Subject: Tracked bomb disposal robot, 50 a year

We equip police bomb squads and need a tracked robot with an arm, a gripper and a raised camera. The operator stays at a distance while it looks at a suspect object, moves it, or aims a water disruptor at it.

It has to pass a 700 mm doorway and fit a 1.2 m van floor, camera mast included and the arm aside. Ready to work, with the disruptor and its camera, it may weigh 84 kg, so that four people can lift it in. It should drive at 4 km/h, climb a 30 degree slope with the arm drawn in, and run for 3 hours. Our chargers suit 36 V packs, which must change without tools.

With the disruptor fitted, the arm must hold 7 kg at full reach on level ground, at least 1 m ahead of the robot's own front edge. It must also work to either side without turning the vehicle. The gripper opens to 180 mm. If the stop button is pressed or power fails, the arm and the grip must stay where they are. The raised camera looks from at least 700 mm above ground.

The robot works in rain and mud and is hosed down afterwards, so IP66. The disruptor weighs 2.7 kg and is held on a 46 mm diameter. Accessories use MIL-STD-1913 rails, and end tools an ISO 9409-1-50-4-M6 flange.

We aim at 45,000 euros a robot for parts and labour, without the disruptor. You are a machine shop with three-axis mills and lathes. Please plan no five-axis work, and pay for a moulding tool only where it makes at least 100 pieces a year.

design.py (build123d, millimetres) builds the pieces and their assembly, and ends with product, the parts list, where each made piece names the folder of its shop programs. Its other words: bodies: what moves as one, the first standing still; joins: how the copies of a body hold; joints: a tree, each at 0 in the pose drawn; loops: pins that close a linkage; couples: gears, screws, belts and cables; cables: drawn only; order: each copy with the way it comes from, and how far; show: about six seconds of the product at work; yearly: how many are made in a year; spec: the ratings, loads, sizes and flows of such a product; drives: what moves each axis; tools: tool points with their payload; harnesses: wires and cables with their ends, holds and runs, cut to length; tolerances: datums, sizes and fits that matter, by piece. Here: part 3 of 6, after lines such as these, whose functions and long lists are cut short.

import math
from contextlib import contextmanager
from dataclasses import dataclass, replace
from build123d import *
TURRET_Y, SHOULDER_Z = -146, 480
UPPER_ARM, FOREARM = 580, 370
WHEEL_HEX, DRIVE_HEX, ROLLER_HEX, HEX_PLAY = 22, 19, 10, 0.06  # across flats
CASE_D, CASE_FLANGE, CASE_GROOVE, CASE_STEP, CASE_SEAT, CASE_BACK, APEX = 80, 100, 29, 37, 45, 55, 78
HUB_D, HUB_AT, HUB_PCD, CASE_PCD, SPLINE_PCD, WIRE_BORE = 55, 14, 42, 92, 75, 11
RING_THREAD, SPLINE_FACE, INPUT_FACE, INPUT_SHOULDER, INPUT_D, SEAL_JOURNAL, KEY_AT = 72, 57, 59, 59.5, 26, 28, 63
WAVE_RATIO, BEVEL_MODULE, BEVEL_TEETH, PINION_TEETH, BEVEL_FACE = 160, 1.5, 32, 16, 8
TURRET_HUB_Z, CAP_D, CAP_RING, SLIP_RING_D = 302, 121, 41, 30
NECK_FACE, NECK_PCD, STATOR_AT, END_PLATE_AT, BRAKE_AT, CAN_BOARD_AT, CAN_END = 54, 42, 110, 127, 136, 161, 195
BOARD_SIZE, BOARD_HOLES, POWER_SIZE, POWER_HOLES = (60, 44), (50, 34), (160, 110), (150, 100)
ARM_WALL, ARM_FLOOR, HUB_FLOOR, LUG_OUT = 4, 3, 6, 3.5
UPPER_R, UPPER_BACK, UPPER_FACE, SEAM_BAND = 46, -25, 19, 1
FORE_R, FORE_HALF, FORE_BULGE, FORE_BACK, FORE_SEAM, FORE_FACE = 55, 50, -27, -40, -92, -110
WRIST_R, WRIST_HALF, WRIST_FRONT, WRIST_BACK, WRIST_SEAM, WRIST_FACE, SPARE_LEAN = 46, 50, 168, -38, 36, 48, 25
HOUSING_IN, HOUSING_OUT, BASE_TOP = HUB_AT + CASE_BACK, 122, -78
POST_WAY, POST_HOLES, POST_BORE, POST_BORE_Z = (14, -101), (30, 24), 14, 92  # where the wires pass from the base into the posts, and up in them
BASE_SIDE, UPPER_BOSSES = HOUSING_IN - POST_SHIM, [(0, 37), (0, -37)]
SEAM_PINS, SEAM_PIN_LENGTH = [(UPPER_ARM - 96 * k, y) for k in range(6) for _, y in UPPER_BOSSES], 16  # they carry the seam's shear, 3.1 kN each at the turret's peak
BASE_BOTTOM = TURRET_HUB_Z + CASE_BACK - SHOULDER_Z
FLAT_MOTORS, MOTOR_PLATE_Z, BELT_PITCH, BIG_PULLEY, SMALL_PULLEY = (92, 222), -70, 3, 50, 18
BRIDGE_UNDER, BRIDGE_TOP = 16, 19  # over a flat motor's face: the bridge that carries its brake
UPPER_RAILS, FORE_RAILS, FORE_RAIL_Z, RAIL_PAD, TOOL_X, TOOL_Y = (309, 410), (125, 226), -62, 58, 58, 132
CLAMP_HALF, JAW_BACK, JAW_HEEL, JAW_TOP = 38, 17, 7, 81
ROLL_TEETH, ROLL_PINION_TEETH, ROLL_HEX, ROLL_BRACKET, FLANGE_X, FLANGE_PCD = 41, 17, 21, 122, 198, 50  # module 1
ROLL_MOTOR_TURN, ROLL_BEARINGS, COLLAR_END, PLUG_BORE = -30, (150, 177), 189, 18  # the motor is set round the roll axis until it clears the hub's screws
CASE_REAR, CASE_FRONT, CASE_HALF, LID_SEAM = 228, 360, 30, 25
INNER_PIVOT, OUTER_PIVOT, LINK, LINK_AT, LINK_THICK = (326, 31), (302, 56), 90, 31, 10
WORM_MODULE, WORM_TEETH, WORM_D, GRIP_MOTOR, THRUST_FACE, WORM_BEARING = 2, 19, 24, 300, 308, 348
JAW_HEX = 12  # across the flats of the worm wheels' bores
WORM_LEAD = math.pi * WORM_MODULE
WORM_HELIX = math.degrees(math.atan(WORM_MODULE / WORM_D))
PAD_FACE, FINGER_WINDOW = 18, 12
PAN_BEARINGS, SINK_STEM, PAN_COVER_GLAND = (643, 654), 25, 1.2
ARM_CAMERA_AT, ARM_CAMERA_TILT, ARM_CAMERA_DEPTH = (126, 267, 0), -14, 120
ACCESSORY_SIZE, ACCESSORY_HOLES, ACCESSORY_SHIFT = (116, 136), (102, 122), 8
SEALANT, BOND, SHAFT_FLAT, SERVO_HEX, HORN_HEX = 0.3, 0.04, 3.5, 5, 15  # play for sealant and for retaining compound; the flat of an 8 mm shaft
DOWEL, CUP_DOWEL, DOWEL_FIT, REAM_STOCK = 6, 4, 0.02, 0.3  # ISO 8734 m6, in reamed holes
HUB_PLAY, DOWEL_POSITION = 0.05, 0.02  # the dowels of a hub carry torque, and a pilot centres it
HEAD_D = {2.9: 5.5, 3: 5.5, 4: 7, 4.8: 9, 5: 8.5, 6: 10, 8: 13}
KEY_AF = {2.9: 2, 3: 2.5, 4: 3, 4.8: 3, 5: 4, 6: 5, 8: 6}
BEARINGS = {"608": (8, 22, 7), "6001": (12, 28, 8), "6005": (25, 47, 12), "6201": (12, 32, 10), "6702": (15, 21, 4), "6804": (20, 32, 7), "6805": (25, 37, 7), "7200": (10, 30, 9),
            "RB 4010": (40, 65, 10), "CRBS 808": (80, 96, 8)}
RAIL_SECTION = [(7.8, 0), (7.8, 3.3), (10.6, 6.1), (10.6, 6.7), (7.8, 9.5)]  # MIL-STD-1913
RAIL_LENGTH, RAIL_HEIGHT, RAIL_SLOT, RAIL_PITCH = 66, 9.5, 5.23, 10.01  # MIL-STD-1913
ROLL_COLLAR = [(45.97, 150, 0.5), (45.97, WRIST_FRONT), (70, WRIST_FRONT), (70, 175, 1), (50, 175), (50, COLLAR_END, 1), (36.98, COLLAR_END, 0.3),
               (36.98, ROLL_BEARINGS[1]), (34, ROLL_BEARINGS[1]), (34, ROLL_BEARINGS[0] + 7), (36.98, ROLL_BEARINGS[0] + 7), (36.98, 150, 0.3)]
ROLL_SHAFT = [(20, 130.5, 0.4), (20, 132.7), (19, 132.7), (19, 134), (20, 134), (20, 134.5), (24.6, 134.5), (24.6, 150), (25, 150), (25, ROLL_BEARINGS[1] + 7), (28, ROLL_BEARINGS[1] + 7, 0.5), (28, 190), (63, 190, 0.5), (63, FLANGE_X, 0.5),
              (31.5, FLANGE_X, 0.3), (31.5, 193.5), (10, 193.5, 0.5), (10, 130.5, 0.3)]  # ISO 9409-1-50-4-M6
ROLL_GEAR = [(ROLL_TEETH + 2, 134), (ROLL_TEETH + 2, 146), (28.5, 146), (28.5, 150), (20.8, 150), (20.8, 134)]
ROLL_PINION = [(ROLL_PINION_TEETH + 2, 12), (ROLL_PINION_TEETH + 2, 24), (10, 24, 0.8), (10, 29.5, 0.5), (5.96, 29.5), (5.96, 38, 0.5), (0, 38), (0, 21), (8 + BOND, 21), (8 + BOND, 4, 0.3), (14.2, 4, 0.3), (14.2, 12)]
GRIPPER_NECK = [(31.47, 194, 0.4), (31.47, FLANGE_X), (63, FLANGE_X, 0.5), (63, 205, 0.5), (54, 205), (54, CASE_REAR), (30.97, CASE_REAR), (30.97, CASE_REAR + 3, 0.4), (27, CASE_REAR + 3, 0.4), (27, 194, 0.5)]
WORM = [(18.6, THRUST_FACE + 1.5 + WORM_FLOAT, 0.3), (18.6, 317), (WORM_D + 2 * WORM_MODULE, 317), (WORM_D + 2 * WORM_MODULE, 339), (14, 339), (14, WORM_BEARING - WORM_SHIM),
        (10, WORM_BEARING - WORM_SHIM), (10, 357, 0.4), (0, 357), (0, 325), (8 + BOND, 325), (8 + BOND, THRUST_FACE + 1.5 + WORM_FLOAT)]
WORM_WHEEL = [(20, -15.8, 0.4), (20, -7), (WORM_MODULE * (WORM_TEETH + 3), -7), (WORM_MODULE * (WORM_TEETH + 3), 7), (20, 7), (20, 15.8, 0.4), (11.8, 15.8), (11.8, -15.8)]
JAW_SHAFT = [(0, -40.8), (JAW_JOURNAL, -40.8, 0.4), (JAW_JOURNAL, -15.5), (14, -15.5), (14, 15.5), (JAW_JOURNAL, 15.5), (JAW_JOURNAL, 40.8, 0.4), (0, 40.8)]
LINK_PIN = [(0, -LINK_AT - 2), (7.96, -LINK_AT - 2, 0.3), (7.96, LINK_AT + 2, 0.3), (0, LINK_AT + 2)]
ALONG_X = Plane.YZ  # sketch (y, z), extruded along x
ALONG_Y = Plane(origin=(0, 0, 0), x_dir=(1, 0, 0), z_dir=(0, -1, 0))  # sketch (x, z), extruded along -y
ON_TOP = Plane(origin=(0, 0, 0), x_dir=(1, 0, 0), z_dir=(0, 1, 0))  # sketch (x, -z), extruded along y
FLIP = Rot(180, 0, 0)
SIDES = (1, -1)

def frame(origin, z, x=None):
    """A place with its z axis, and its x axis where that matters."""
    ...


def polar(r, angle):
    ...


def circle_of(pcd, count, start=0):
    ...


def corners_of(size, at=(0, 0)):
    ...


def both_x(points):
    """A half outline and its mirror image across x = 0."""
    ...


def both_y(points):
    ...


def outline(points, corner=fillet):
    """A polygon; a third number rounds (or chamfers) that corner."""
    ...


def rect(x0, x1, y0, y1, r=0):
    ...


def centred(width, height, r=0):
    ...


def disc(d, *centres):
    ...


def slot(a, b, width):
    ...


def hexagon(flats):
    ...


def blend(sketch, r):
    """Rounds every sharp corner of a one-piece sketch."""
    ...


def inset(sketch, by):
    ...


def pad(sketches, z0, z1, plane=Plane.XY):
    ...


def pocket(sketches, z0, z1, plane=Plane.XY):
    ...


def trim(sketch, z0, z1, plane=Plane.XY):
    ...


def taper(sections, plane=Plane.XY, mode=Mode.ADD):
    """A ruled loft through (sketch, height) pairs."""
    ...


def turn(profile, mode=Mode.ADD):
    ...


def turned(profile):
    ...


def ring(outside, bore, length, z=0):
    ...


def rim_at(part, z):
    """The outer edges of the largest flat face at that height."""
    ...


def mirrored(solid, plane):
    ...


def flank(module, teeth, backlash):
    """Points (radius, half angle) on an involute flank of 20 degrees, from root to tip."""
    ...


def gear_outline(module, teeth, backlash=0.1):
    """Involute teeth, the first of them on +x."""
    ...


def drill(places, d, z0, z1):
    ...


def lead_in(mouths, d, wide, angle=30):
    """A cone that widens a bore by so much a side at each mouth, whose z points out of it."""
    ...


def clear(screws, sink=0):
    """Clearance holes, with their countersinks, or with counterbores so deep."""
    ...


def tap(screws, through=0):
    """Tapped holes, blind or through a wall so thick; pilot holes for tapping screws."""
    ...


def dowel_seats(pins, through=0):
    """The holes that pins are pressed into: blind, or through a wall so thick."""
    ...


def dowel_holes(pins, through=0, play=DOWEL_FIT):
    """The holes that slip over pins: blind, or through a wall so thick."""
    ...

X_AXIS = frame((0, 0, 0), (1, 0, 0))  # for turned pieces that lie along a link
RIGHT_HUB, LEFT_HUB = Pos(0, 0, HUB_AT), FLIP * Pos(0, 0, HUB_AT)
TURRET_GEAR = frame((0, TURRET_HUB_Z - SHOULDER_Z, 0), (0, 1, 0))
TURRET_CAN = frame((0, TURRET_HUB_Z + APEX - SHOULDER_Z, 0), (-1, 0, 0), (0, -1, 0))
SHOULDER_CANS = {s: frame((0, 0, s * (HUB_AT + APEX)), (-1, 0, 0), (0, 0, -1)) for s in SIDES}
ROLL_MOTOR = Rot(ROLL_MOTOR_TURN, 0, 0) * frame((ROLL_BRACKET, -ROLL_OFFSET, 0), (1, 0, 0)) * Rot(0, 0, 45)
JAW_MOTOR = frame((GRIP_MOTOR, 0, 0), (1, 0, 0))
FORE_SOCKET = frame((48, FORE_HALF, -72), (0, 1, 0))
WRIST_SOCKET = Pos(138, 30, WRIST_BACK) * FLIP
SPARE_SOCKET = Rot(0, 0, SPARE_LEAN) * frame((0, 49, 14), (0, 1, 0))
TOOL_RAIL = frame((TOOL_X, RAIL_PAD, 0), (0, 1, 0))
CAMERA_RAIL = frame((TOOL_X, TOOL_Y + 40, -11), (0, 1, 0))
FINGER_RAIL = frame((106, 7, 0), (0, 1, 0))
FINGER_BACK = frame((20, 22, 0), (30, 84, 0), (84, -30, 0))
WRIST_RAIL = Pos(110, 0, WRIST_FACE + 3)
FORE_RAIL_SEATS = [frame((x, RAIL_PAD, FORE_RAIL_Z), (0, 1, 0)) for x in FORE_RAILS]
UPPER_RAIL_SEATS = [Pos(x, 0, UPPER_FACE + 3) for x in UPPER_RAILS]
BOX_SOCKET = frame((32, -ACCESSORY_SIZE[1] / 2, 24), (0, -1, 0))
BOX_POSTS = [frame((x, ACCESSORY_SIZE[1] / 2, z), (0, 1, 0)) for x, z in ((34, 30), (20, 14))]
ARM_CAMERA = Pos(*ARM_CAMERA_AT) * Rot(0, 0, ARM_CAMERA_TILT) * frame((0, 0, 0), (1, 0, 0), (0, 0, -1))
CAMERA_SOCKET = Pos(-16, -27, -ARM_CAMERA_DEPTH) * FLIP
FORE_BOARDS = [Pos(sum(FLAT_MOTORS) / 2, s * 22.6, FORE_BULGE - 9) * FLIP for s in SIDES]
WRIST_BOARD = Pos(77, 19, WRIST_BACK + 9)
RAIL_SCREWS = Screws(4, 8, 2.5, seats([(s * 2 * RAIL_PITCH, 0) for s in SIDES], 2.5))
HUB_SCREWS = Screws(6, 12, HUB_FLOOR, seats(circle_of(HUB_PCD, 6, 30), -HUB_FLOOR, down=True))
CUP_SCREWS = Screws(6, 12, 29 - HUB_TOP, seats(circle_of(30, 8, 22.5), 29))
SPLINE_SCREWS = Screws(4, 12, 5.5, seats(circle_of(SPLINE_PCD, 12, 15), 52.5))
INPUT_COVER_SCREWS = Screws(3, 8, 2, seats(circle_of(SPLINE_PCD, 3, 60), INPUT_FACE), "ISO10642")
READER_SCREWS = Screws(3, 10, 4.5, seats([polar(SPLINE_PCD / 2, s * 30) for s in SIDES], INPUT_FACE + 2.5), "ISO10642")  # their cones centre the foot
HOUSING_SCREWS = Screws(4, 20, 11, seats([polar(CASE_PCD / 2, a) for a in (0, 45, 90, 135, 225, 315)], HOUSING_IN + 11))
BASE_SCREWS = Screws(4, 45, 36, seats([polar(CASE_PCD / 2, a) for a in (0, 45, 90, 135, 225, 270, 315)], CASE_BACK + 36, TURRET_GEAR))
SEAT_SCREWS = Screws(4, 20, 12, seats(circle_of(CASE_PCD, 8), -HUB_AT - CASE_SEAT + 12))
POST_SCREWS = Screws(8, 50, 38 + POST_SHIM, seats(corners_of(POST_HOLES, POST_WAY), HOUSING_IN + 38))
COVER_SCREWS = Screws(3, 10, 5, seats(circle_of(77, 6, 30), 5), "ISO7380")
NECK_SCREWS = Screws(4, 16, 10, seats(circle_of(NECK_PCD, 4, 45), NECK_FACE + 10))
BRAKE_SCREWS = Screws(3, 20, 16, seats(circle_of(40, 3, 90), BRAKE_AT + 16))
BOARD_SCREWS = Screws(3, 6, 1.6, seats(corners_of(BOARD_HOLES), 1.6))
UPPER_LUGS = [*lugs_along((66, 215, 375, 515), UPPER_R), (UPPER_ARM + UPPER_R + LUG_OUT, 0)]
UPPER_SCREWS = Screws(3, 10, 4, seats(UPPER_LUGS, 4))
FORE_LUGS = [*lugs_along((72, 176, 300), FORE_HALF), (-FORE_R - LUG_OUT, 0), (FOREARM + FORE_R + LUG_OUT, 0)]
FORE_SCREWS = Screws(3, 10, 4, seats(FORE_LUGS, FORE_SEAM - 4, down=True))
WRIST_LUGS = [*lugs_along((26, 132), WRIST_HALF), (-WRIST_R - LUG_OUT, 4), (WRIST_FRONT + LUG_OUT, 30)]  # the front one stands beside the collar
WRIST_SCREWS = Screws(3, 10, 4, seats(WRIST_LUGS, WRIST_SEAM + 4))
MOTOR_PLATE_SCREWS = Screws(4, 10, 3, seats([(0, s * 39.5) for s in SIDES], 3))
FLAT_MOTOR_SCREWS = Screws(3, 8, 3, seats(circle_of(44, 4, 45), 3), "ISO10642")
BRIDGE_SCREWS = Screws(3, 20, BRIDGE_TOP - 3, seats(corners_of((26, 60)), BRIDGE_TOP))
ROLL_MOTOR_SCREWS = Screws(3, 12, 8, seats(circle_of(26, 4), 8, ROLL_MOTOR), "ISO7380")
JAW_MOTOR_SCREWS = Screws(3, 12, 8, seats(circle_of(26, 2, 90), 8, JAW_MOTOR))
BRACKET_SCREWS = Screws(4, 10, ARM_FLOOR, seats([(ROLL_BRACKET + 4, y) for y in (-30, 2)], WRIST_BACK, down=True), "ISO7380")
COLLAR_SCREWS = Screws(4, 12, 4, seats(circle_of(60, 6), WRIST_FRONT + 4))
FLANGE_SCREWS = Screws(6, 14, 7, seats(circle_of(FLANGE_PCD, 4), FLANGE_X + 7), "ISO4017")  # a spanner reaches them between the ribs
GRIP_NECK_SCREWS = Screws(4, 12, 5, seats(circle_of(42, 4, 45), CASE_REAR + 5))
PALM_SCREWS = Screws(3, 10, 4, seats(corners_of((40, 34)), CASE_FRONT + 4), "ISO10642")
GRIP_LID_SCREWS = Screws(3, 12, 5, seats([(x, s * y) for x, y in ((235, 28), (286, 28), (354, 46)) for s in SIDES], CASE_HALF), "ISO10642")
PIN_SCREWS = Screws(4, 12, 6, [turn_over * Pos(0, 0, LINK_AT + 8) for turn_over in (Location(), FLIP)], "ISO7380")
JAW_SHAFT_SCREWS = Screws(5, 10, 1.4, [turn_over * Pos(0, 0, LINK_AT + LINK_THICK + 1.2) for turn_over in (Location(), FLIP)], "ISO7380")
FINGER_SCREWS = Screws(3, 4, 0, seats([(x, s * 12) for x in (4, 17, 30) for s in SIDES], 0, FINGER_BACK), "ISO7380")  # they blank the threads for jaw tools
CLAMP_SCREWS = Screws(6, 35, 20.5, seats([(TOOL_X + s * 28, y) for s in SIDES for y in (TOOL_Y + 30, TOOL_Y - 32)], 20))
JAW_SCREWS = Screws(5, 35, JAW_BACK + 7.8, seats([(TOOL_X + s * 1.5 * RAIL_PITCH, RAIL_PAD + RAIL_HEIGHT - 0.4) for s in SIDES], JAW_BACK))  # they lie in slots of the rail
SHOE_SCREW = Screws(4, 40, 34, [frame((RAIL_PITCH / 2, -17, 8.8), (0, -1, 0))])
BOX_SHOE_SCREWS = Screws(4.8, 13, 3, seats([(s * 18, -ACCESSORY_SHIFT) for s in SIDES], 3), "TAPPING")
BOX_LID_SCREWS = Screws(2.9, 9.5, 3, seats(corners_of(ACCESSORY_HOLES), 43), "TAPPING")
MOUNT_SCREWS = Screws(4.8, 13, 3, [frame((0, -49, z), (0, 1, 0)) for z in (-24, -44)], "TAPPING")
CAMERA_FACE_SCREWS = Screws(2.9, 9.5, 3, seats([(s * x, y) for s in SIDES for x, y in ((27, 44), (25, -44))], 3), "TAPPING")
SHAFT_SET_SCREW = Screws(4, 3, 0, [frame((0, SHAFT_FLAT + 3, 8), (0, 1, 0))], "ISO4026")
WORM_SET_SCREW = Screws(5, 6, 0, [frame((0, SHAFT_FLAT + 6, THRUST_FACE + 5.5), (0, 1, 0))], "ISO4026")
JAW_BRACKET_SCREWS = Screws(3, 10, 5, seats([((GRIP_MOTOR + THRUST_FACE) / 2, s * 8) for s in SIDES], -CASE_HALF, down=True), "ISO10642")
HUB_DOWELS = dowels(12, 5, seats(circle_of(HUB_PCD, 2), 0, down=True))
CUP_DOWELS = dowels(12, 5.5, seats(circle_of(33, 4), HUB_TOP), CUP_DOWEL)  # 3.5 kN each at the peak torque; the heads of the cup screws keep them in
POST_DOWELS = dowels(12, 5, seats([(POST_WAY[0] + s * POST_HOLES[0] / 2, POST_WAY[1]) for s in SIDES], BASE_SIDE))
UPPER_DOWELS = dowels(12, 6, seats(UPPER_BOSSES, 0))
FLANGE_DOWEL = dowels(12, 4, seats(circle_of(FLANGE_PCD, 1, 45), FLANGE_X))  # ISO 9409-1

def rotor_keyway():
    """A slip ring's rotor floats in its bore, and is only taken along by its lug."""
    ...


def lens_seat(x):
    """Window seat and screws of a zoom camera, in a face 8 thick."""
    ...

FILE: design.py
def bevel_room(gear, can, top):
    """What a housing needs between a cartridge and a motor can: pilot, bore, and the seats of neck and cover."""
    drill([gear], 85, CASE_BACK, CASE_BACK + 8)
    drill([gear], 70, CASE_BACK, top)
    drill([can], 32, 20, NECK_FACE)
    lead_in([gear * Pos(0, 0, CASE_BACK) * FLIP], 85, 0.3)
    lead_in([gear * Pos(0, 0, top)], 70, 0.6)
    lead_in([can * Pos(0, 0, NECK_FACE)], 32, 0.3)
    drill([can * Pos(0, NECK_PCD / 2)], 7, 20, NECK_FACE)
    tap(NECK_SCREWS.at(can))
    tap(COVER_SCREWS.at(gear * Pos(0, 0, top)))


def make_turret_base():
    plan = outline(both_y([(-NECK_FACE, 40, 8), (-14, BASE_SIDE, 8), (50, BASE_SIDE, 12), (80, 30, 50)]))
    with BuildPart() as part:
        pad(plan, BASE_BOTTOM, BASE_TOP, ON_TOP)
        pocket(slot((63, -26), (63, 26), 18), BASE_BOTTOM, BASE_TOP - 4, ON_TOP)
        bevel_room(TURRET_GEAR, TURRET_CAN, BASE_TOP + SHOULDER_Z - TURRET_HUB_Z)
        pocket(disc(POST_BORE, POST_WAY), -HOUSING_IN, HOUSING_IN)
        clear(BASE_SCREWS, 10)
        tap(POST_SCREWS)
        tap(other_side(POST_SCREWS))
        dowel_seats(POST_DOWELS)
        dowel_seats(other_side(POST_DOWELS))
    return part.part


def make_post_shim():
    with BuildPart() as part:
        pad(rect(-11, 43, BASE_BOTTOM, BASE_TOP, 3) - disc(POST_BORE + 2, POST_WAY), BASE_SIDE, HOUSING_IN)
        clear(POST_SCREWS)
        clear(POST_DOWELS)
    return part.part


def other_side(screws):
    """The mirror image, across z = 0, of screws that point along z."""
    return replace(screws, seats=[Pos(s.position.X, s.position.Y, -s.position.Z) * FLIP for s in screws.seats])


def make_right_shoulder_housing():
    seat, post = rect(-NECK_FACE, 0, -27.5, 27.5), outline([(-16, 0), (-16, BASE_BOTTOM), (44, BASE_BOTTOM), (44, -30), (36, 0)])
    with BuildPart() as part:
        pad(blend(disc(CASE_FLANGE) + seat + post, 6.5), HOUSING_IN, HOUSING_IN + 11)
        pad(blend(disc(84) + seat + post, 6.5), HOUSING_IN + 11, 116)
        pad(blend(disc(84) + seat, 6.5), 116, HOUSING_OUT - 2)
        pad(disc(84), 116, HOUSING_OUT)
        pocket([rect(x, x + 24, y0, y1, 4) for x in (-12, 16) for y0, y1 in ((-120, -81), (-77, -48))], 107, 116)
        bevel_room(RIGHT_HUB, SHOULDER_CANS[1], HOUSING_OUT - HUB_AT)
        pocket(disc(POST_BORE, (POST_WAY[0], -POST_BORE_Z)), BASE_BOTTOM, -20, ON_TOP)  # wire way, plugged at the foot
        pocket(disc(POST_BORE - 1, POST_WAY), HOUSING_IN, POST_BORE_Z)
        clear(HOUSING_SCREWS)
        drill(HOUSING_SCREWS.seats[-1:], 7.5, 0, 40)
        clear(POST_SCREWS)
        dowel_holes(POST_DOWELS)
    return part.part


def make_left_shoulder_housing():
    return mirrored(make_right_shoulder_housing(), Plane.XY)


# ======== Arm shells ========
def upper_outline():
    return slot((0, 0), (UPPER_ARM, 0), 2 * UPPER_R)


def upper_band():
    """It runs out before the shoulder, where the lowered arm comes down to the turret base."""
    edge = [(120, UPPER_R), (140, UPPER_R + SEAM_BAND), (UPPER_ARM - 20, UPPER_R + SEAM_BAND), (UPPER_ARM, UPPER_R)]
    return upper_outline() + outline(both_y(edge))


def fore_outline():
    return blend(disc(2 * FORE_R, (0, 0), (FOREARM, 0)) + rect(0, FOREARM, -FORE_HALF, FORE_HALF), 30)


def wrist_outline():
    rise = math.tan(math.radians(SPARE_LEAN))  # the facet that carries the spare socket
    top = 49 / math.cos(math.radians(SPARE_LEAN))
    return outline([(-WRIST_R, -WRIST_HALF, 42), (146, -WRIST_HALF, 14), (WRIST_FRONT, -38, 8), (WRIST_FRONT, WRIST_HALF, 13), ((WRIST_HALF - top) / rise, WRIST_HALF, 13), (-WRIST_R, top - rise * WRIST_R, 20)])


def half_shell(part, shape, lugs, seam, back, edge, lug_height, band=None):
    """The outside of a shell or cover: chamfered back, and screw lugs and a raised band along the seam."""
    pad(shape, seam, back)
    if edge:
        chamfer(rim_at(part, back), edge)
    pad(blend((band or shape) + disc(9, *lugs), 2.2), seam, seam + math.copysign(lug_height, back - seam))


def cord_band(shape, width, inward=ARM_WALL / 2):
    return inset(shape, inward - width / 2) - inset(shape, inward + width / 2)


def cord_seal(band):  # a round cord at its free height, which the cover squeezes by a fifth; drawn square
    with BuildPart() as part:
        pad(band, -1.2, 0.3)
    return part.part


def hub_seat(hub, d):
    """Room for a cartridge's nose, the pilot of its hub, its screws and dowels, and the wire hole."""
    drill([hub], d, 1, 30)
    drill([hub], HUB_D, 0, 1)
    lead_in([hub * Pos(0, 0, 1)], HUB_D, 0.3, 45)
    drill([hub], 14, -HUB_FLOOR, 0)
    clear(HUB_SCREWS.at(hub))
    dowel_holes(HUB_DOWELS.at(hub), HUB_FLOOR, HUB_PLAY)


def slanted_ribs(x, half, count, z, height=3):
    """A band of ribs across a cover at 60 degrees, starting at x."""
    run = half / math.tan(math.radians(60))
    pad([outline([(a + run, -half), (a + run + 5, -half), (a - run + 5, half), (a - run, half)]) for a in (x + 10.5 * k for k in range(count))], z, z + height)


def upper_room(x0=-UPPER_R, x1=UPPER_ARM + UPPER_R, wall=ARM_WALL):
    return blend((inset(upper_outline(), wall) & rect(x0, x1, -UPPER_R, UPPER_R)) - disc(14, *UPPER_BOSSES, *SEAM_PINS), 8.5)


def make_upper_arm_shell():
    with BuildPart() as part:
        half_shell(part, upper_outline(), UPPER_LUGS, 0, UPPER_BACK, 4, 10, upper_band())
        pocket(upper_room(), HUB_FLOOR - HUB_AT, 0)
        pocket(upper_room(55, UPPER_ARM - 45), UPPER_BACK + ARM_FLOOR, 0)
        pocket(cord_band(upper_outline(), 1.8), -1.2, 0)
        hub_seat(LEFT_HUB, 104)
        hub_seat(Pos(UPPER_ARM, 0) * LEFT_HUB, CASE_D + 2)
        tap(UPPER_SCREWS, through=10)
        dowel_seats(UPPER_DOWELS)
        pocket(disc(DOWEL, *SEAM_PINS), -SEAM_PIN_LENGTH / 2 - 0.5, 0)
    return part.part


def make_upper_arm_cover():
    with BuildPart() as part:
        half_shell(part, upper_outline(), UPPER_LUGS, 0, UPPER_FACE, 5, 4, upper_band())
        pad(slot((UPPER_ARM - 50, 0), (UPPER_ARM, 0), 58), UPPER_FACE, UPPER_FACE + 8)  # cap over the elbow
        chamfer(rim_at(part, UPPER_FACE + 8), 3)
        slanted_ribs(88, 40, 8, UPPER_FACE)
        pad([rect(x - 34, x + 34, -9, 9, 2) for x in UPPER_RAILS], UPPER_FACE, UPPER_FACE + 3)
        pad([slot((200 - s * 18, s * 31), (492, s * 31), 6) for s in SIDES], UPPER_FACE, UPPER_FACE + 1.5)
        pocket(upper_room(), 0, HUB_AT - HUB_FLOOR)
        pocket(upper_room(55, wall=ARM_WALL + 1.5), 0, UPPER_FACE - ARM_FLOOR)
        pocket(slot((UPPER_ARM - 50, 0), (UPPER_ARM, 0), 48), 0, UPPER_FACE + 5)
        hub_seat(RIGHT_HUB, 104)
        clear(UPPER_SCREWS)
        dowel_holes(UPPER_DOWELS)
        pocket(disc(DOWEL, *SEAM_PINS), 0, SEAM_PIN_LENGTH / 2 + 0.5)
        tap(RAIL_SCREWS.at(*UPPER_RAIL_SEATS), through=6)
    return part.part


def motor_place(x):
    return Pos(x, 0, MOTOR_PLATE_Z) * FLIP


def make_forearm_shell():
    inner, seat = FORE_HALF - ARM_WALL, -HUB_AT - CASE_SEAT
    posts = disc(20, *[(x, s * 43.5) for x in FLAT_MOTORS for s in SIDES])
    with BuildPart() as part:
        half_shell(part, fore_outline(), FORE_LUGS, FORE_SEAM, FORE_BACK, 0, 10)
        pad(outline(both_y([(53, 28, 12), (85, 48, 20), (232, 48, 20), (262, 22, 12)])), FORE_BACK, FORE_BULGE)  # swelling over the motors
        chamfer(rim_at(part, FORE_BULGE), 2)
        pad(disc(83.5), FORE_BACK, FORE_BULGE)
        pad([rect(x - 34, x + 34, -FORE_RAIL_Z - 9, -FORE_RAIL_Z + 9, 2) for x in FORE_RAILS], FORE_HALF - 1, RAIL_PAD, ON_TOP)
        pocket(inset(fore_outline(), ARM_WALL), FORE_SEAM, MOTOR_PLATE_Z)
        room = blend(inset(fore_outline(), ARM_WALL) - posts, 6.5)
        pocket(room, MOTOR_PLATE_Z, seat)
        pocket([disc(64, *[(x, 0) for x in FLAT_MOTORS]), rect(114, 200, -inner + 0.3, inner - 0.3, 7)], seat, FORE_BULGE - 9)
        pocket([disc(64, *[(x, 0) for x in FLAT_MOTORS]), rect(137, 177, -43, 43, 7)], seat, FORE_BULGE - ARM_FLOOR)
        pocket([rect(122, 192, s * 10.5, s * 35, 7) for s in SIDES], seat, FORE_BULGE - ARM_FLOOR)
        pocket(blend(rect(53, FOREARM - 53, -inner + 0.3, inner - 0.3) - posts, 6.5), seat, FORE_BACK - ARM_FLOOR)
        pocket(rect(76, 238, -31, 31, 7), seat, FORE_BULGE - 9)
        pocket(cord_band(fore_outline(), 1.8), FORE_SEAM, FORE_SEAM + 1.2)
        for x in (0, FOREARM):
            pocket(disc(CASE_D + 0.04, (x, 0)), seat, FORE_BULGE)
            pocket(disc(84.6, (x, 0)), seat, 0.5 - HUB_AT - CASE_STEP)
            lead_in([Pos(x, 0, 0.5 - HUB_AT - CASE_STEP) * FLIP], CASE_D + 0.04, 0.8)
            clear(SEAT_SCREWS.at(Pos(x, 0)), 7)
        tap(MOTOR_PLATE_SCREWS.at(*map(motor_place, FLAT_MOTORS)))
        tap(BOARD_SCREWS.at(*FORE_BOARDS), through=9)  # sealed with thread locker
        tap(FORE_SCREWS, through=10)
        tap(RAIL_SCREWS.at(*FORE_RAIL_SEATS))
        drill([FORE_SOCKET], 12, -ARM_WALL - 1, 0)
    return part.part


def make_forearm_cover():
    with BuildPart() as part:
        half_shell(part, fore_outline(), FORE_LUGS, FORE_SEAM, FORE_FACE, 8, 4)
        pad(disc(62, (0, 0), (FOREARM, 0)), FORE_FACE - 3, FORE_FACE)
        slanted_ribs(270, 38, 4, FORE_FACE, -3)
        pocket(inset(fore_outline(), ARM_WALL), FORE_SEAM, FORE_SEAM - 10)
        pocket(inset(fore_outline(), 9), FORE_SEAM, FORE_FACE + 2.5)
        pocket(disc(56, (0, 0), (FOREARM, 0)), FORE_SEAM, FORE_FACE - 0.5)
        clear(FORE_SCREWS)
    return part.part


def make_motor_plate():
    with BuildPart() as part:
        pad(outline(both_x([(9, -44.5, 3), (23, -22, 6), (23, 22, 6), (9, 44.5, 3)])) - disc(22.3), 0, 3)
        pocket([slot((-1.5, s * 39.5), (1.5, s * 39.5), 4.5) for s in SIDES], 0, 3)  # slots to tension the belt
        clear(FLAT_MOTOR_SCREWS)
        tap(BRIDGE_SCREWS, through=3)
    return part.part


def make_brake_bridge():  # it stands on the motor plate, and moves with it when the belt is tensioned
    with BuildPart() as part:
        pad(outline(both_x([(17, -34, 4), (23.5, -12, 10), (23.5, 12, 10), (17, 34, 4)])), 3, BRIDGE_TOP)
        pocket(centred(60, 52), 3, BRIDGE_UNDER)
        pocket(disc(10), BRIDGE_UNDER, BRIDGE_TOP)
        clear(BRIDGE_SCREWS)
        tap(BRAKE_SCREWS.at(Pos(0, 0, BRIDGE_TOP - BRAKE_AT)), through=3)
    return part.part


def wrist_room():
    return blend(inset(wrist_outline(), ARM_WALL) & rect(-60, 152, -60, 60), 8.5)


def make_wrist_shell():
    with BuildPart() as part:
        half_shell(part, wrist_outline(), WRIST_LUGS, WRIST_SEAM, WRIST_BACK, 2.5, 10)
        pad(rect(TOOL_X - 34, TOOL_X + 34, -7.5, 7.5, 2), WRIST_HALF - 1, RAIL_PAD, ON_TOP)
        pocket(wrist_room(), HUB_FLOOR - HUB_AT, WRIST_SEAM)
        deep = blend(wrist_room() & rect(45, 170, -60, 60), 8.5)
        pocket(deep, WRIST_BACK + 9, 0)
        pocket([blend(deep - rect(30, 108, -4, 60), 8.5), rect(57, 97, -20, 44, 8.5), rect(46, 130, 7, 31, 8.5)], WRIST_BACK + ARM_FLOOR, 0)
        pocket(cord_band(wrist_outline(), 1.8), WRIST_SEAM - 1.2, WRIST_SEAM)
        hub_seat(LEFT_HUB, CASE_D + 2)
        drill([X_AXIS], 46, 150, WRIST_FRONT)
        drill([ROLL_MOTOR], 8, 28, WRIST_FRONT - ROLL_BRACKET)  # bush of the roll pinion
        drill([WRIST_SOCKET, SPARE_SOCKET], 12, -ARM_WALL - 1, 0)
        tap(COLLAR_SCREWS.at(X_AXIS))
        tap(WRIST_SCREWS, through=10)
        tap(RAIL_SCREWS.at(TOOL_RAIL))
        tap(BOARD_SCREWS.at(WRIST_BOARD), through=9)  # sealed with thread locker
        clear(BRACKET_SCREWS)
    return part.part


def make_wrist_cover():
    with BuildPart() as part:
        half_shell(part, wrist_outline(), WRIST_LUGS, WRIST_SEAM, WRIST_FACE, 6, 4)
        turn([(0, WRIST_FACE), (54, WRIST_FACE), (54, WRIST_FACE + 3, 1.5), (38, WRIST_FACE + 3), (38, WRIST_FACE + 8, 2), (0, WRIST_FACE + 8)])
        slanted_ribs(39, 42, 3, WRIST_FACE)
        pad(rect(78, 144, -9, 9, 2), WRIST_FACE, WRIST_FACE + 3)
        pad(slot((62, 33), (150, 33), 6), WRIST_FACE, WRIST_FACE + 1.5)
        pocket(inset(wrist_room(), 2), WRIST_SEAM, WRIST_FACE - ARM_FLOOR)
        clear(WRIST_SCREWS)
        tap(RAIL_SCREWS.at(WRIST_RAIL), through=6)
    return part.part


def make_roll_bracket():
    with BuildPart() as part:
        pad(outline([(-36, WRIST_BACK + ARM_FLOOR), (12, WRIST_BACK + ARM_FLOOR), (12, 10, 8), (-12, 32, 8), (-43, 32, 8), (-43, 0, 8)]), ROLL_BRACKET, ROLL_BRACKET + 8, ALONG_X)
        pocket([disc(16), disc(20, (-15, -19))], ROLL_BRACKET, ROLL_BRACKET + 8, ALONG_X)
        drill([ROLL_MOTOR], 20.05, 0, 8)
        clear(ROLL_MOTOR_SCREWS)
        tap(BRACKET_SCREWS)
    return part.part


def make_roll_collar():
    with BuildPart() as part:
        turn(ROLL_COLLAR)
        clear(COLLAR_SCREWS, 3)
    return part.part

def make_roll_shaft():
    with BuildPart() as part:
        turn(ROLL_SHAFT)
        pocket(disc(40) - hexagon(ROLL_HEX - HEX_PLAY), 134.5, 150)
        pocket(rotor_keyway(), 130, 135.5)
        pocket(disc(PLUG_BORE), 140, FLANGE_X)  # room for the jaw motor's plug and its slack
        tap(FLANGE_SCREWS, through=8)
        dowel_seats(FLANGE_DOWEL, through=8)
    return part.part


def make_roll_gear():
    with BuildPart() as part:
        turn(ROLL_GEAR)
        pocket(disc(50) - gear_outline(1, ROLL_TEETH), 134, 146)
        pocket(hexagon(ROLL_HEX), 134, 150)
    return part.part


def make_roll_pinion():
    with BuildPart() as part:
        turn(ROLL_PINION)
        pocket(disc(30) - gear_outline(1, ROLL_PINION_TEETH), 12, 24)
        drill(SHAFT_SET_SCREW.seats, 4, -6, 1)
    return part.part


# ======== Gripper ========
def pivots(pivot):
    return [(pivot[0], s * pivot[1]) for s in SIDES]


def make_gripper_neck():
    with BuildPart() as part:
        turn(GRIPPER_NECK)
        pocket(disc(80) - blend(disc(34) + centred(70, 8) + centred(8, 70), 3.2).rotate(Axis.Z, 45), 205, CASE_REAR)  # four ribs remain
        clear(FLANGE_SCREWS)
        dowel_holes(FLANGE_DOWEL)
        tap(GRIP_NECK_SCREWS)
    return part.part


def gripper_plan():
    return outline(both_y([(CASE_REAR, 34, 4), (290, 34), (290, 66, 8), (314, 66, 6), (320, 59, 7), (353, 59, 5), (CASE_FRONT, 52, 5)]))


def make_gripper_case():
    room = outline(both_y([(CASE_REAR + 5, 22, 6.5), (297, 22, 6.5), (300, 42, 8), (316, 55.5, 12), (340, 55.5, 12), (351, 40, 12), (354, 24, 6.5)]))
    with BuildPart() as part:
        pad(outline(both_x([(52, -CASE_HALF), (52, 7), (34, LID_SEAM)])), CASE_REAR, 291, ALONG_X)  # sloping flanks
        trim(outline(both_y([(CASE_REAR, 32.5), (254, 52), (300, 52)])), -CASE_HALF, CASE_HALF)
        pad(gripper_plan(), -CASE_HALF, LID_SEAM)
        pocket(room, -15.9, LID_SEAM)
        pocket([rect(CASE_REAR + 5, 354, -19.5, 19.5, 6.5), rect(CASE_REAR + 5, 278, -25, 25, 6.5)], 2.5 - LID_SEAM, LID_SEAM)
        pocket(rect(GRIP_MOTOR, GRIP_MOTOR + 37, -19.5, 19.5, 6.5), -LID_SEAM, 0)  # the step behind the bracket takes the thrust of opening
        for s in SIDES:
            pocket(blend(rect(INNER_PIVOT[0], 380, s * 27, s * 80) - disc(60, *pivots(INNER_PIVOT)), 5.5), -CASE_HALF, 15)  # the walls run round the worm wheels
            pocket(outline([(x, s * y, 5.5) for x, y in ((234, 28), (293, 28), (287, 48.5), (256, 48.5))]), -CASE_HALF, 6)
        pocket(rect(236, 294, -22, 22, 5.5), -CASE_HALF, 4.5 - CASE_HALF)
        pocket([disc(16, *pivots(INNER_PIVOT)), disc(10, *pivots(OUTER_PIVOT))], -CASE_HALF, LID_SEAM)
        clear(JAW_BRACKET_SCREWS)
        drill([X_AXIS], 31, CASE_REAR, CASE_REAR + 6)
        drill([X_AXIS], 36, 345, CASE_FRONT)
        drill(GRIP_NECK_SCREWS.at(X_AXIS).seats, 4, 110, CASE_FRONT - CASE_REAR)  # a long key reaches the neck's screws; the palm covers these holes
        clear(GRIP_NECK_SCREWS.at(X_AXIS))
        tap(PALM_SCREWS.at(X_AXIS))
        tap(GRIP_LID_SCREWS)
    return part.part


def make_gripper_lid():
    with BuildPart() as part:
        pad(blend(gripper_plan() + disc(9, *[(CASE_REAR + 2, y) for y in (-23, 0, 23)]), 3.2), LID_SEAM, CASE_HALF)  # three ears stand over the neck
        chamfer(rim_at(part, CASE_HALF), 1)
        pad(outline(both_y([(292, 11, 3), (356, 6, 3)])), CASE_HALF, CASE_HALF + 2)
        pocket(slot((312, 0), (342, 0), 7), CASE_HALF + 0.5, CASE_HALF + 2)
        pocket(disc(3, (296, 0), (304, 0), (350, 0)), CASE_HALF - 1, CASE_HALF + 2)
        pocket([outline(both_y([(241, 15, 4), (249, 23, 4), (280, 23, 4)])), *[slot((340, s * 24), (352, s * 24), 6.5) for s in SIDES]], CASE_HALF - 0.6, CASE_HALF)  # sunk panels
        pad(disc(24, *pivots(INNER_PIVOT)), 15.9, LID_SEAM)
        pocket([disc(16, *pivots(INNER_PIVOT)), disc(10, *pivots(OUTER_PIVOT))], 0, CASE_HALF)
        pocket(rect(GRIP_MOTOR, THRUST_FACE + 0.1, -15.5, 15.5, 2.2), LID_SEAM, LID_SEAM + 2)
        clear(GRIP_LID_SCREWS)
    return part.part


def make_jaw_motor_bracket():
    with BuildPart() as part:
        pad(rect(-13, 13, -LID_SEAM, LID_SEAM + 1.8) - disc(9), GRIP_MOTOR, THRUST_FACE, ALONG_X)
        drill([JAW_MOTOR], 20.05, 0, 2)
        tap(JAW_BRACKET_SCREWS)
        clear(JAW_MOTOR_SCREWS)
    return part.part


def make_palm():
    with BuildPart() as part:
        pad(centred(52, 48, 4), CASE_FRONT, CASE_FRONT + 4)
        turn([(0, CASE_FRONT), (35.96, CASE_FRONT), (35.96, WORM_BEARING, 0.5), (29.99, WORM_BEARING, 0.4), (29.99, 357), (25, 357), (25, 358.5), (0, 358.5)])
        pocket([slot((x - 5, -9), (x + 5, 9), 3) for x in (-15, -5, 5, 15)], CASE_FRONT + 3, CASE_FRONT + 4)
        clear(PALM_SCREWS)
    return part.part


WORM_ROOT = WORM_D / 2 - 1.25 * WORM_MODULE
WORM_GAP = WORM_LEAD / 2 + 0.15 - 2.5 * WORM_MODULE * math.tan(math.radians(20))  # width of the groove at its root


def make_worm():
    flare, start = 5 * math.tan(math.radians(20)), INNER_PIVOT[0] - 2 * WORM_LEAD
    groove = Plane.XZ * outline([(WORM_ROOT, -WORM_GAP / 2), (WORM_ROOT + 5, -WORM_GAP / 2 - flare), (WORM_ROOT + 5, WORM_GAP / 2 + flare), (WORM_ROOT, WORM_GAP / 2)])
    one_turn = Solid.sweep(groove.face(), Wire([Edge.make_helix(WORM_LEAD, WORM_LEAD, WORM_D / 2)]), is_frenet=True)
    with BuildPart() as part:
        turn(WORM)
        for k in range(5):
            add(Pos(0, 0, start + k * WORM_LEAD) * one_turn, mode=Mode.SUBTRACT)
        drill(WORM_SET_SCREW.seats, 5, -7, 1)
    return part.part


def make_worm_wheel():  # the throat is drawn wider than the hob leaves it
    pitch_r, throat = WORM_MODULE * WORM_TEETH / 2, 26
    hob = Axis((pitch_r + throat, 0, 0), (0, 1, 0))
    root, *curve = [polar(r, 180 / WORM_TEETH - a) for r, a in flank(WORM_MODULE, WORM_TEETH, 0.1)]
    with BuildLine(mode=Mode.PRIVATE) as space:
        for s in SIDES:
            ThreePointArc(*[(x, s * y) for x, y in curve])
        Polyline(*both_y([curve[0], root]))
        Polyline(*both_y([curve[2], (curve[2][0] + 1, curve[2][1] + 0.6)]))
    gap = Rot(-WORM_HELIX, 0, 0) * Solid.revolve(Face(space.wire()).rotate(hob, -30), 60, hob)
    with BuildPart() as part:
        turn(WORM_WHEEL)
        Torus(pitch_r + throat, throat - WORM_MODULE + 0.1, mode=Mode.SUBTRACT)
        with PolarLocations(0, WORM_TEETH, 180 / WORM_TEETH):
            add(gap, mode=Mode.SUBTRACT)
        pocket(hexagon(JAW_HEX), -16, 16)
    return part.part


def make_jaw_shaft():
    with BuildPart() as part:
        turn(JAW_SHAFT)
        pocket(disc(20) - hexagon(JAW_HEX - HEX_PLAY), -15.5, 15.5)
        for s in SIDES:
            pocket(disc(20) - hexagon(10 - HEX_PLAY), s * LINK_AT, s * 41)
        tap(JAW_SHAFT_SCREWS)
    return part.part


def make_link_pin():
    with BuildPart() as part:
        turn(LINK_PIN)
        tap(PIN_SCREWS)
    return part.part


def pin_seats(*centres):
    pocket(disc(4.5, *centres), -LINK_THICK / 2, LINK_THICK / 2)
    for s in SIDES:
        pocket(disc(8.05, *centres), s * (LINK_THICK / 2 - 2), s * LINK_THICK / 2)


def make_inner_link():
    with BuildPart() as part:
        pad(blend(rect(0, LINK, -7.5, 7.5) + disc(24) + disc(19, (LINK, 0)), 6), -LINK_THICK / 2, LINK_THICK / 2)
        pocket([slot((19, 0), (38, 0), 7), slot((54, 0), (74, 0), 7), hexagon(10)], -LINK_THICK, LINK_THICK)
        pin_seats((LINK, 0))
    return part.part


def make_outer_link():
    crank = outline([(-2, 5), (16, 20), (LINK - 16, 20), (LINK + 2, 5), (LINK - 4, -4), (LINK - 20, 9), (20, 9), (4, -4)])
    with BuildPart() as part:
        pad(blend(crank + disc(18, (0, 0), (LINK, 0)), 4.5), -LINK_THICK / 2, LINK_THICK / 2)
        for s in SIDES:  # sunk faces
            pocket(slot((22, 14.5), (LINK - 22, 14.5), 6), s * (LINK_THICK / 2 - 1.5), s * LINK_THICK / 2)
        pin_seats((0, 0), (LINK, 0))
    return part.part


KNUCKLE_PIN = (OUTER_PIVOT[0] - INNER_PIVOT[0], OUTER_PIVOT[1] - INNER_PIVOT[1])


def make_finger():
    inside = 3 - PAD_FACE
    with BuildPart() as part:
        pad(outline([(-2, inside, 8), (160, inside), (160, -6, 3), (144, 7, 6), (62, 7, 20), (-22, 37, 9), (-39, 24, 8)]), -CASE_HALF, CASE_HALF)
        trim(outline(both_y([(-45, CASE_HALF), (18, CASE_HALF), (56, 19, 20), (144, 19, 8), (149, 20.5), (165, 20.5)])), -45, 20, ALONG_Y)
        pocket(rect(-60, 16, -20, 20, 7), -45, 20, ALONG_Y)  # fork
        pocket([outline([(20, -10, 4.5), (70, -10, 4.2), (20, 15, 4.5)]), slot((97, -4), (115, -4), 11)], -CASE_HALF, CASE_HALF)
        for s in SIDES:  # troughs along both edges
            pocket(rect(66, 144, -11.5, 3.5, 4.5), s * 6, s * CASE_HALF)
        pocket([rect(x, x + 13, -6.5, 6.5, 3.2) for x in (2, 19)], -FINGER_WINDOW, 1, FINGER_BACK)  # windows through the back
        pocket(disc(10, (0, 0), KNUCKLE_PIN), -CASE_HALF, CASE_HALF)
        tap(RAIL_SCREWS.at(FINGER_RAIL))
        tap(FINGER_SCREWS)
    return part.part


def make_finger_pad():
    def diamond(x, half):
        return outline([(x - half, 0), (x, -half), (x + half, 0), (x, half)])

    with BuildPart() as part:
        pad(centred(104, 38, 2), 0, 3)
        pocket([diamond(x, a) - diamond(x, a - 3) for x in (-34, 0, 34) for a in (16, 9)], 2, 3)
    return part.part


# ======== Accessories ========
def make_accessory_rail():
    with BuildPart() as part:
        pad(outline(both_x(RAIL_SECTION)), -RAIL_LENGTH / 2, RAIL_LENGTH / 2, ALONG_X)
        pocket([Pos((k - 2.5) * RAIL_PITCH, 0) * centred(RAIL_SLOT, 30) for k in range(6)], RAIL_HEIGHT - 3, RAIL_HEIGHT)
        clear(RAIL_SCREWS, 8)
    return part.part


def rail_vee():
    """A jaw's section (y, z), from the rail's top round its flank (MIL-STD-1913) to the jaw's back."""
    top = RAIL_PAD + RAIL_HEIGHT
    return [(top, 7.8), (top - 3, 10.8), (top - 3.2, 10.8), (top - 6.2, 7.8), (top - 8, 7.8), (top - 8, JAW_BACK)]


def clamp_half(side, foot):
    """Half of the tool clamp, round the barrel."""
    section = [*foot, (86, JAW_BACK, 9), (104, 38), (TOOL_Y + 30, 38), (TOOL_Y + 40, 28), (TOOL_Y + 40, 0.5)]
    pad(outline([(p[0], side * p[1], *p[2:]) for p in section]) - disc(46, (TOOL_Y, 0)), TOOL_X - CLAMP_HALF, TOOL_X + CLAMP_HALF, ALONG_X)
    collar = (disc(58, (TOOL_Y, 0)) - disc(46, (TOOL_Y, 0))) & rect(0, 2 * TOOL_Y, side * 0.5, side * 40)
    pad(collar, TOOL_X + CLAMP_HALF, TOOL_X + CLAMP_HALF + 8, ALONG_X)
    for y, deep in ((TOOL_Y - 40, 18), (TOOL_Y - 26, 34)):  # hollow between the two lands that grip the barrel
        pocket(rect(TOOL_X - 20, TOOL_X + 20, y, TOOL_Y + 29, 8.5), 0, side * deep)


def make_rail_jaw():  # it rocks on its heel, so that four fifths of its screws' force go onto the rail
    heel = [(JAW_TOP, JAW_BACK), (JAW_TOP, JAW_HEEL), (JAW_TOP - 4, JAW_HEEL), (JAW_TOP - 4, 7.8)]
    with BuildPart() as part:
        pad(outline([*rail_vee(), *heel]), TOOL_X - CLAMP_HALF, TOOL_X + CLAMP_HALF, ALONG_X)
        clear(JAW_SCREWS)
    return part.part


def make_right_tool_clamp():
    with BuildPart() as part:
        clamp_half(1, [(JAW_TOP + 0.5, 0.5), (JAW_TOP + 0.5, JAW_BACK)])
        clear(CLAMP_SCREWS, 20)
    return part.part


def make_left_tool_clamp():
    bridge = RAIL_PAD + RAIL_HEIGHT + 3
    with BuildPart() as part:
        clamp_half(-1, [(JAW_TOP, 0.5), (JAW_TOP, -JAW_HEEL), (bridge, -JAW_HEEL), (bridge, 7.8), *rail_vee()])
        tap(JAW_SCREWS, through=10)
        tap(CLAMP_SCREWS)
        tap(RAIL_SCREWS.at(CAMERA_RAIL))
    return part.part


SHOE_VEE = [(8.1, 3.6), (11.2, 6.7), (8.4, RAIL_HEIGHT)]  # it bears on the lower flank of the rail (MIL-STD-1913), and clears its neck by 0.3 and its upper flank by 0.4
SHOE_LEDGE, SHOE_HEEL = 12, 5.4


def shoe_groove():
    """A shoe hooks under one flank of its rail, and its cross screw, which lies in a slot of the rail, draws a loose jaw under the other."""
    pocket(outline([(-8.1, 0), *[(-y, z) for y, z in SHOE_VEE], (7.4, RAIL_HEIGHT), (7.4, SHOE_LEDGE), (SHOE_HEEL, SHOE_LEDGE), (SHOE_HEEL, 15.4), (20, 15.4), (20, 0)]), -40, 40, ALONG_X)
    clear(SHOE_SCREW)


def make_shoe_jaw():  # it rocks on its heel, with 1 mm to spare
    with BuildPart() as part:
        pad(outline([(8.1, 2), *SHOE_VEE, (8.4, SHOE_LEDGE), (SHOE_HEEL, SHOE_LEDGE), (SHOE_HEEL, 15), (17, 15), (17, 2)]), -27, 27, ALONG_X)
        clear(SHOE_SCREW)
    return part.part


def make_box_shoe():
    with BuildPart() as part:
        pad(centred(60, 34, 3), 2, 22)
        shoe_groove()
        tap(BOX_SHOE_SCREWS.at(Pos(0, ACCESSORY_SHIFT, 22)))
    return part.part


def make_camera_mount():
    camera = CAMERA_RAIL.inverse() * ARM_CAMERA
    with BuildPart() as part:
        pad(centred(62, 34, 3), 2, 20)
        pad(rect(-24, 42, -27, 5, 4), 16, 80)
        pocket(rect(-60, 60, -52, 60), -140, 20, camera)
        pocket([slot((-12, 28), (28, 28), 9), slot((-12, 44), (-4, 44), 9)], 23, 30, ALONG_Y)
        shoe_groove()
        tap(MOUNT_SCREWS.at(camera))
    return part.part


def camera_section(by=0, top=52):
    return outline(both_x([(28 - by * 0.4, by - 52, 4), (42 - by, -38 + by * 0.4, 4), (42 - by, top - 24, 4), (33 - by * 0.8, top - by, 4)]))


def make_arm_camera_shell():
    with BuildPart() as part:
        taper([(camera_section(8, 40), -ARM_CAMERA_DEPTH), (camera_section(), -80), (camera_section(), 0)])
        taper([(camera_section(10.5, 41), 4 - ARM_CAMERA_DEPTH), (camera_section(3), -79), (camera_section(3), 0)], mode=Mode.SUBTRACT)
        pad(disc(10.5, *[(s.position.X, s.position.Y) for s in CAMERA_FACE_SCREWS.seats]), -14, 0)
        for s in SIDES:  # sunk panels in the sides
            pocket([outline([(-26, -14), (-26, -70), (-10, -84), (-10, -14)]), outline([(0, -14), (0, -72), (18, -58), (18, -14)])], s * 41, s * 45, ALONG_X)
        pocket(rect(-18, 18, 14, 50, 4), 45, 55, ON_TOP)
        drill([CAMERA_SOCKET], 12.4, -5, 0)
        clear(MOUNT_SCREWS)
        tap(CAMERA_FACE_SCREWS)
    return part.part


ARM_LAMPS = corners_of((30, 72))


def make_arm_camera_face():  # aluminium: with the heat sink it carries the heat of the camera and its lamps to the air
    with BuildPart() as part:
        pad(camera_section(), 0, 8)
        chamfer(rim_at(part, 8), 2)
        lens_seat(0)
        pocket(disc(12, *ARM_LAMPS), 0, 8)
        pocket(disc(4, (0, 42), (0, -42)), 5, 8)  # dimples
        clear(CAMERA_FACE_SCREWS, 6)
    return part.part


def make_camera_heat_sink():
    with BuildPart() as part:
        pad(blend(centred(44, 48) + centred(56, 26), 2.2), 0, 3)
        pad(centred(44, 48, 2.2), 3, 7)
        pocket([rect(x - 1.6, x + 1.6, -30, 30) for x in (4.8 * (k - 3.5) for k in range(8))], 3, 7)
        pad(centred(35.4, 35.4, 4), -3, 0)
        pad(centred(16, 34, 2), -SINK_STEM, -3)  # it presses a gap pad onto the camera block
    return part.part


def accessory_room():
    return blend(inset(centred(*ACCESSORY_SIZE, 9), 4) - disc(12, *corners_of(ACCESSORY_HOLES)), 2)


def accessory_rim():
    return inset(centred(*ACCESSORY_SIZE, 9), -1.5)


def accessory_band(width):
    return cord_band(accessory_room(), width, -2)


def make_accessory_box():
    with BuildPart() as part:
        pad(centred(*ACCESSORY_SIZE, 9), 0, 40)
        chamfer(rim_at(part, 0), 3)
        pad(accessory_rim(), 38, 40)
        pocket(accessory_room(), 3, 40)
        pocket(accessory_band(1.8), 38.8, 40)
        pocket(rect(-76, -22, -14, 9, 3), -1, 1, BOX_SOCKET)
        drill([BOX_SOCKET], 12.4, -5, 0)
        drill(BOX_POSTS, 8.4, -5, 0)
        clear(BOX_SHOE_SCREWS)
        tap(BOX_LID_SCREWS)
    return part.part


def make_accessory_lid():
    with BuildPart() as part:
        pad(centred(*ACCESSORY_SIZE, 9), 40, 50)
        fillet(rim_at(part, 50), 6)
        pad(accessory_rim(), 40, 43)
        pocket(centred(90, 110, 6), 40, 47)
        pad([slot((-42, y), (42, y), 4) for y in (44, 52)], 50, 52)
        clear(BOX_LID_SCREWS, 8)
    return part.part


# ======== Boards ========
def bare_board(size, holes):
    with BuildPart() as part:
        pad(centred(*size, 5) - disc(3.2, *corners_of(holes)), 0, 1.6)
    return part.part


def make_servo_board():
    return bare_board(BOARD_SIZE, BOARD_HOLES)


def make_twin_board():
    return bare_board(BOARD_SIZE, BOARD_HOLES)


def make_power_board():
    return bare_board(POWER_SIZE, POWER_HOLES)


# ======== Bought parts ========
def make_screw(kind, d, length):
    head = {"ISO4762": [(HEAD_D.get(d), 0), (HEAD_D.get(d), d, 0.1 * d), (0, d)],
            "ISO7380": [(1.9 * d, 0), (1.9 * d, 0.1 * d), (1.6 * d, 0.32 * d), (d, 0.55 * d), (0, 0.55 * d)],
            "TAPPING": [(HEAD_D.get(d), 0), (HEAD_D.get(d), 0.75 * d, 0.25 * d), (0, 0.75 * d)],
            "ISO10642": [(2.24 * d, 0), (0, 0)], "ISO4026": [(0, 0)]}[kind]
    with BuildPart() as part:
        turn([(0, -length), (d, -length, 0.1 * d), (d, -0.62 * d if kind == "ISO10642" else 0), *head])
        pocket(hexagon(KEY_AF[d] if kind == "ISO4762" else 0.55 * d), head[-1][1] - 0.4 * d, head[-1][1])
    return part.part


def make_hexagon_bolt(d, length, flats, head):
    with BuildPart() as part:
        turn([(0, -length), (d, -length, 0.6), (d, 0), (1.16 * flats, 0), (1.16 * flats, head, 0.07 * flats), (0, head)])
        trim(hexagon(flats), -length, head)
    return part.part


def make_nut(d, flats, height):
    with BuildPart() as part:
        pad(hexagon(flats) - disc(d), 0, height)
    return part.part


def make_dowel_pin(length, d=DOWEL):
    return turned([(0, -length), (d, -length, d / 10), (d, 0, d / 10), (0, 0)])


def make_spring_pin():
    half = SEAM_PIN_LENGTH / 2
    return turned([(DOWEL, -half, 0.6), (DOWEL, half, 0.6), (3.4, half), (3.4, -half)])


def make_spindle_bush():
    with BuildPart() as part:
        revolve(Plane.XZ * outline([((WIRE_BORE - BOND) / 2, APEX - 10), ((WIRE_BORE - BOND) / 2, APEX), (9, APEX), (9, APEX + 3, 1), (4.5, APEX + 3, 3), (4.5, APEX - 10, 0.6)]), Axis.Z)
    return part.part


def make_core_plug():
    return turned([(0, -5), (POST_BORE + 0.08, -5, 0.6), (POST_BORE + 0.08, 0), (POST_BORE - 2, 0), (POST_BORE - 2, -4), (0, -4)])


def make_standoff(length, stud):
    with BuildPart() as part:
        pad(hexagon(5), -length, 0)
        pad(disc(3), -length - stud, -length)
        pocket(disc(3), -6, 0)
    return part.part


def make_outer_ring(size):
    bore, outside, width = BEARINGS[size]
    return ring(outside, bore + 0.33 * (outside - bore) + 0.1, width)


def make_inner_ring(size):
    bore, outside, width = BEARINGS[size]
    return ring(bore + 0.33 * (outside - bore), bore, width)


def make_circlip(outside, bore, thick):
    with BuildPart() as part:
        pad(disc(outside) - disc(bore) - rect(0, outside, -bore / 12, bore / 12), 0, thick)
    return part.part


def make_lip_seal(shaft, outside, width):
    case, lip = outside - min(2.4, (outside - shaft) / 3), shaft + min(3, (outside - shaft) / 2.5)
    return turned([(outside, 0), (outside, width), (case, width), (case, 1.5), (lip, 1.5), (lip, width - 1), (shaft, width - 1), (shaft, width - 2), (shaft + 1, 0)])


def make_o_ring(groove, bore, cord=1.5):  # at its free thickness, between the two diameters that squeeze it
    with BuildPart() as part:
        Torus((groove + bore) / 4, cord / 2)
    return part.part


def make_race(size, outer):
    bore, outside, width = BEARINGS[size]
    edge, pitch, vee = outside if outer else bore, (bore + outside) / 2 + (0.1 if outer else -0.1), width / 4
    return turned([(edge, 0), (edge, width), (pitch, width), (pitch, width / 2 + vee), (pitch + 2 * vee, width / 2), (pitch, width / 2 - vee), (pitch, 0)])


def make_flexspline():
    with BuildPart() as part:
        turn([(40, 25), (40, 28.4), (63.6, 28.4), (63.6, 56.5), (62.6, 56.5), (62.6, 29), (20, 29), (20, 25)])
        clear(CUP_SCREWS)
        dowel_holes(CUP_DOWELS, CUP_SCREWS.grip, HUB_PLAY)
    return part.part


def make_circular_spline():
    with BuildPart() as part:
        pad(disc(84.98) - disc(63.8), 47, SPLINE_FACE)
        clear(SPLINE_SCREWS, 5)
        tap(INPUT_COVER_SCREWS, through=10)
        tap(READER_SCREWS, through=10)
    return part.part


def make_key():  # DIN 6885 A, 1.8 deep in the shaft
    with BuildPart() as part:
        pad(slot((0, KEY_AT - 1.5), (0, KEY_AT + 1.5), 3), 1.8 - INPUT_D / 2, -1.2 - INPUT_D / 2, ALONG_X)
    return part.part


def hub_keyway():
    pocket(rect(-1.4 - INPUT_D / 2, 0, -1.5, 1.5), 0, APEX)


def make_wave_generator():
    key = make_key()
    with BuildPart() as part:
        turn([(INPUT_D, 47), (INPUT_D, 48), (62.4, 48), (62.4, 56), (40, 56), (40, 54.5), (SEAL_JOURNAL, 54.5), (SEAL_JOURNAL, INPUT_SHOULDER), (INPUT_D, INPUT_SHOULDER), (INPUT_D, 70),
              (20.99, 70), (20.99, 66), (19.5, 66), (19.5, 51), (20.99, 51), (20.99, 47)])
        add(key, mode=Mode.SUBTRACT)
    return part.part


def bevel_gear(teeth, mate, hub):
    """A straight bevel gear with its apex at the origin and its hub toward +z."""
    cone = math.atan2(teeth, mate)
    r, z = BEVEL_MODULE * teeth / 2, BEVEL_MODULE * mate / 2
    small, deep = 1 - BEVEL_FACE / math.hypot(r, z), 1.25 * BEVEL_MODULE
    half = [polar(q, a) for q, a in flank(BEVEL_MODULE, teeth / math.cos(cone), 0.14)[1:]]
    half = [(-deep - 0.6, half[0][1]), *[(x - r / math.cos(cone), y) for x, y in half]]
    heel = Plane(origin=(r, 0, z), x_dir=(math.cos(cone), 0, -math.sin(cone)), z_dir=(r, 0, z))
    tooth = taper([(outline(both_y(half)), 0), (outline(both_y([(x * small, y * small) for x, y in half])), -BEVEL_FACE)], heel, Mode.PRIVATE)
    root = (2 * (r - deep * math.cos(cone)), z + deep * math.sin(cone))
    outside, bore, end = hub
    turn([(bore, root[1] * small), (root[0] * small, root[1] * small), root, (outside, root[1]), (outside, end), (bore, end)])
    with PolarLocations(0, teeth):
        add(tooth)


GEAR_SET_SCREW = frame((17, 0, 16.2), (1, 0, 0))
PINION_SET_SCREW = frame((8.5, 0, 31), (1, 0, 0))
PULLEY_SET_SCREW = frame((17, 0, INPUT_SHOULDER + 6), (1, 0, 0))

def make_bevel_gear():
    with BuildPart() as part:
        bevel_gear(BEVEL_TEETH, PINION_TEETH, (36, INPUT_D + 0.02, APEX - INPUT_SHOULDER))
        hub_keyway()
        drill([GEAR_SET_SCREW], 3, -5, 2)
    return part.part


def make_bevel_pinion():
    with BuildPart() as part:
        bevel_gear(PINION_TEETH, BEVEL_TEETH, (19, 8, 36))
        drill([PINION_SET_SCREW], 4, -6, 2)
    return part.part


def pulley_d(teeth):
    return teeth * BELT_PITCH / math.pi - 0.76  # HTD 3M


def make_pulley(teeth, bore, z):
    d = pulley_d(teeth)
    with BuildPart() as part:
        pad(disc(d) - disc(1.8, *circle_of(d - 0.5, teeth)), z + 1, z + 11)
        for start in (z, z + 11):
            pad(disc(d + 4), start, start + 1)
        pocket(disc(bore), z, z + 12)
        if teeth == BIG_PULLEY:
            hub_keyway()
            drill([PULLEY_SET_SCREW], 3, -5, 8)
        else:
            drill(SHAFT_SET_SCREW.seats, 4, -6, 2)
    return part.part


def make_belt(centres):
    def loop(grow):
        big, small = pulley_d(BIG_PULLEY) / 2 + grow, pulley_d(SMALL_PULLEY) / 2 + grow
        x, y = polar(1, math.degrees(math.acos((big - small) / centres)))
        return disc(2 * big) + disc(2 * small, (centres, 0)) + outline(both_y([(big * x, big * y), (centres + small * x, small * y)]))

    with BuildPart() as part:
        pad(loop(1.3) - loop(0.01), INPUT_SHOULDER + 1.5, INPUT_SHOULDER + 10.5)
    return part.part
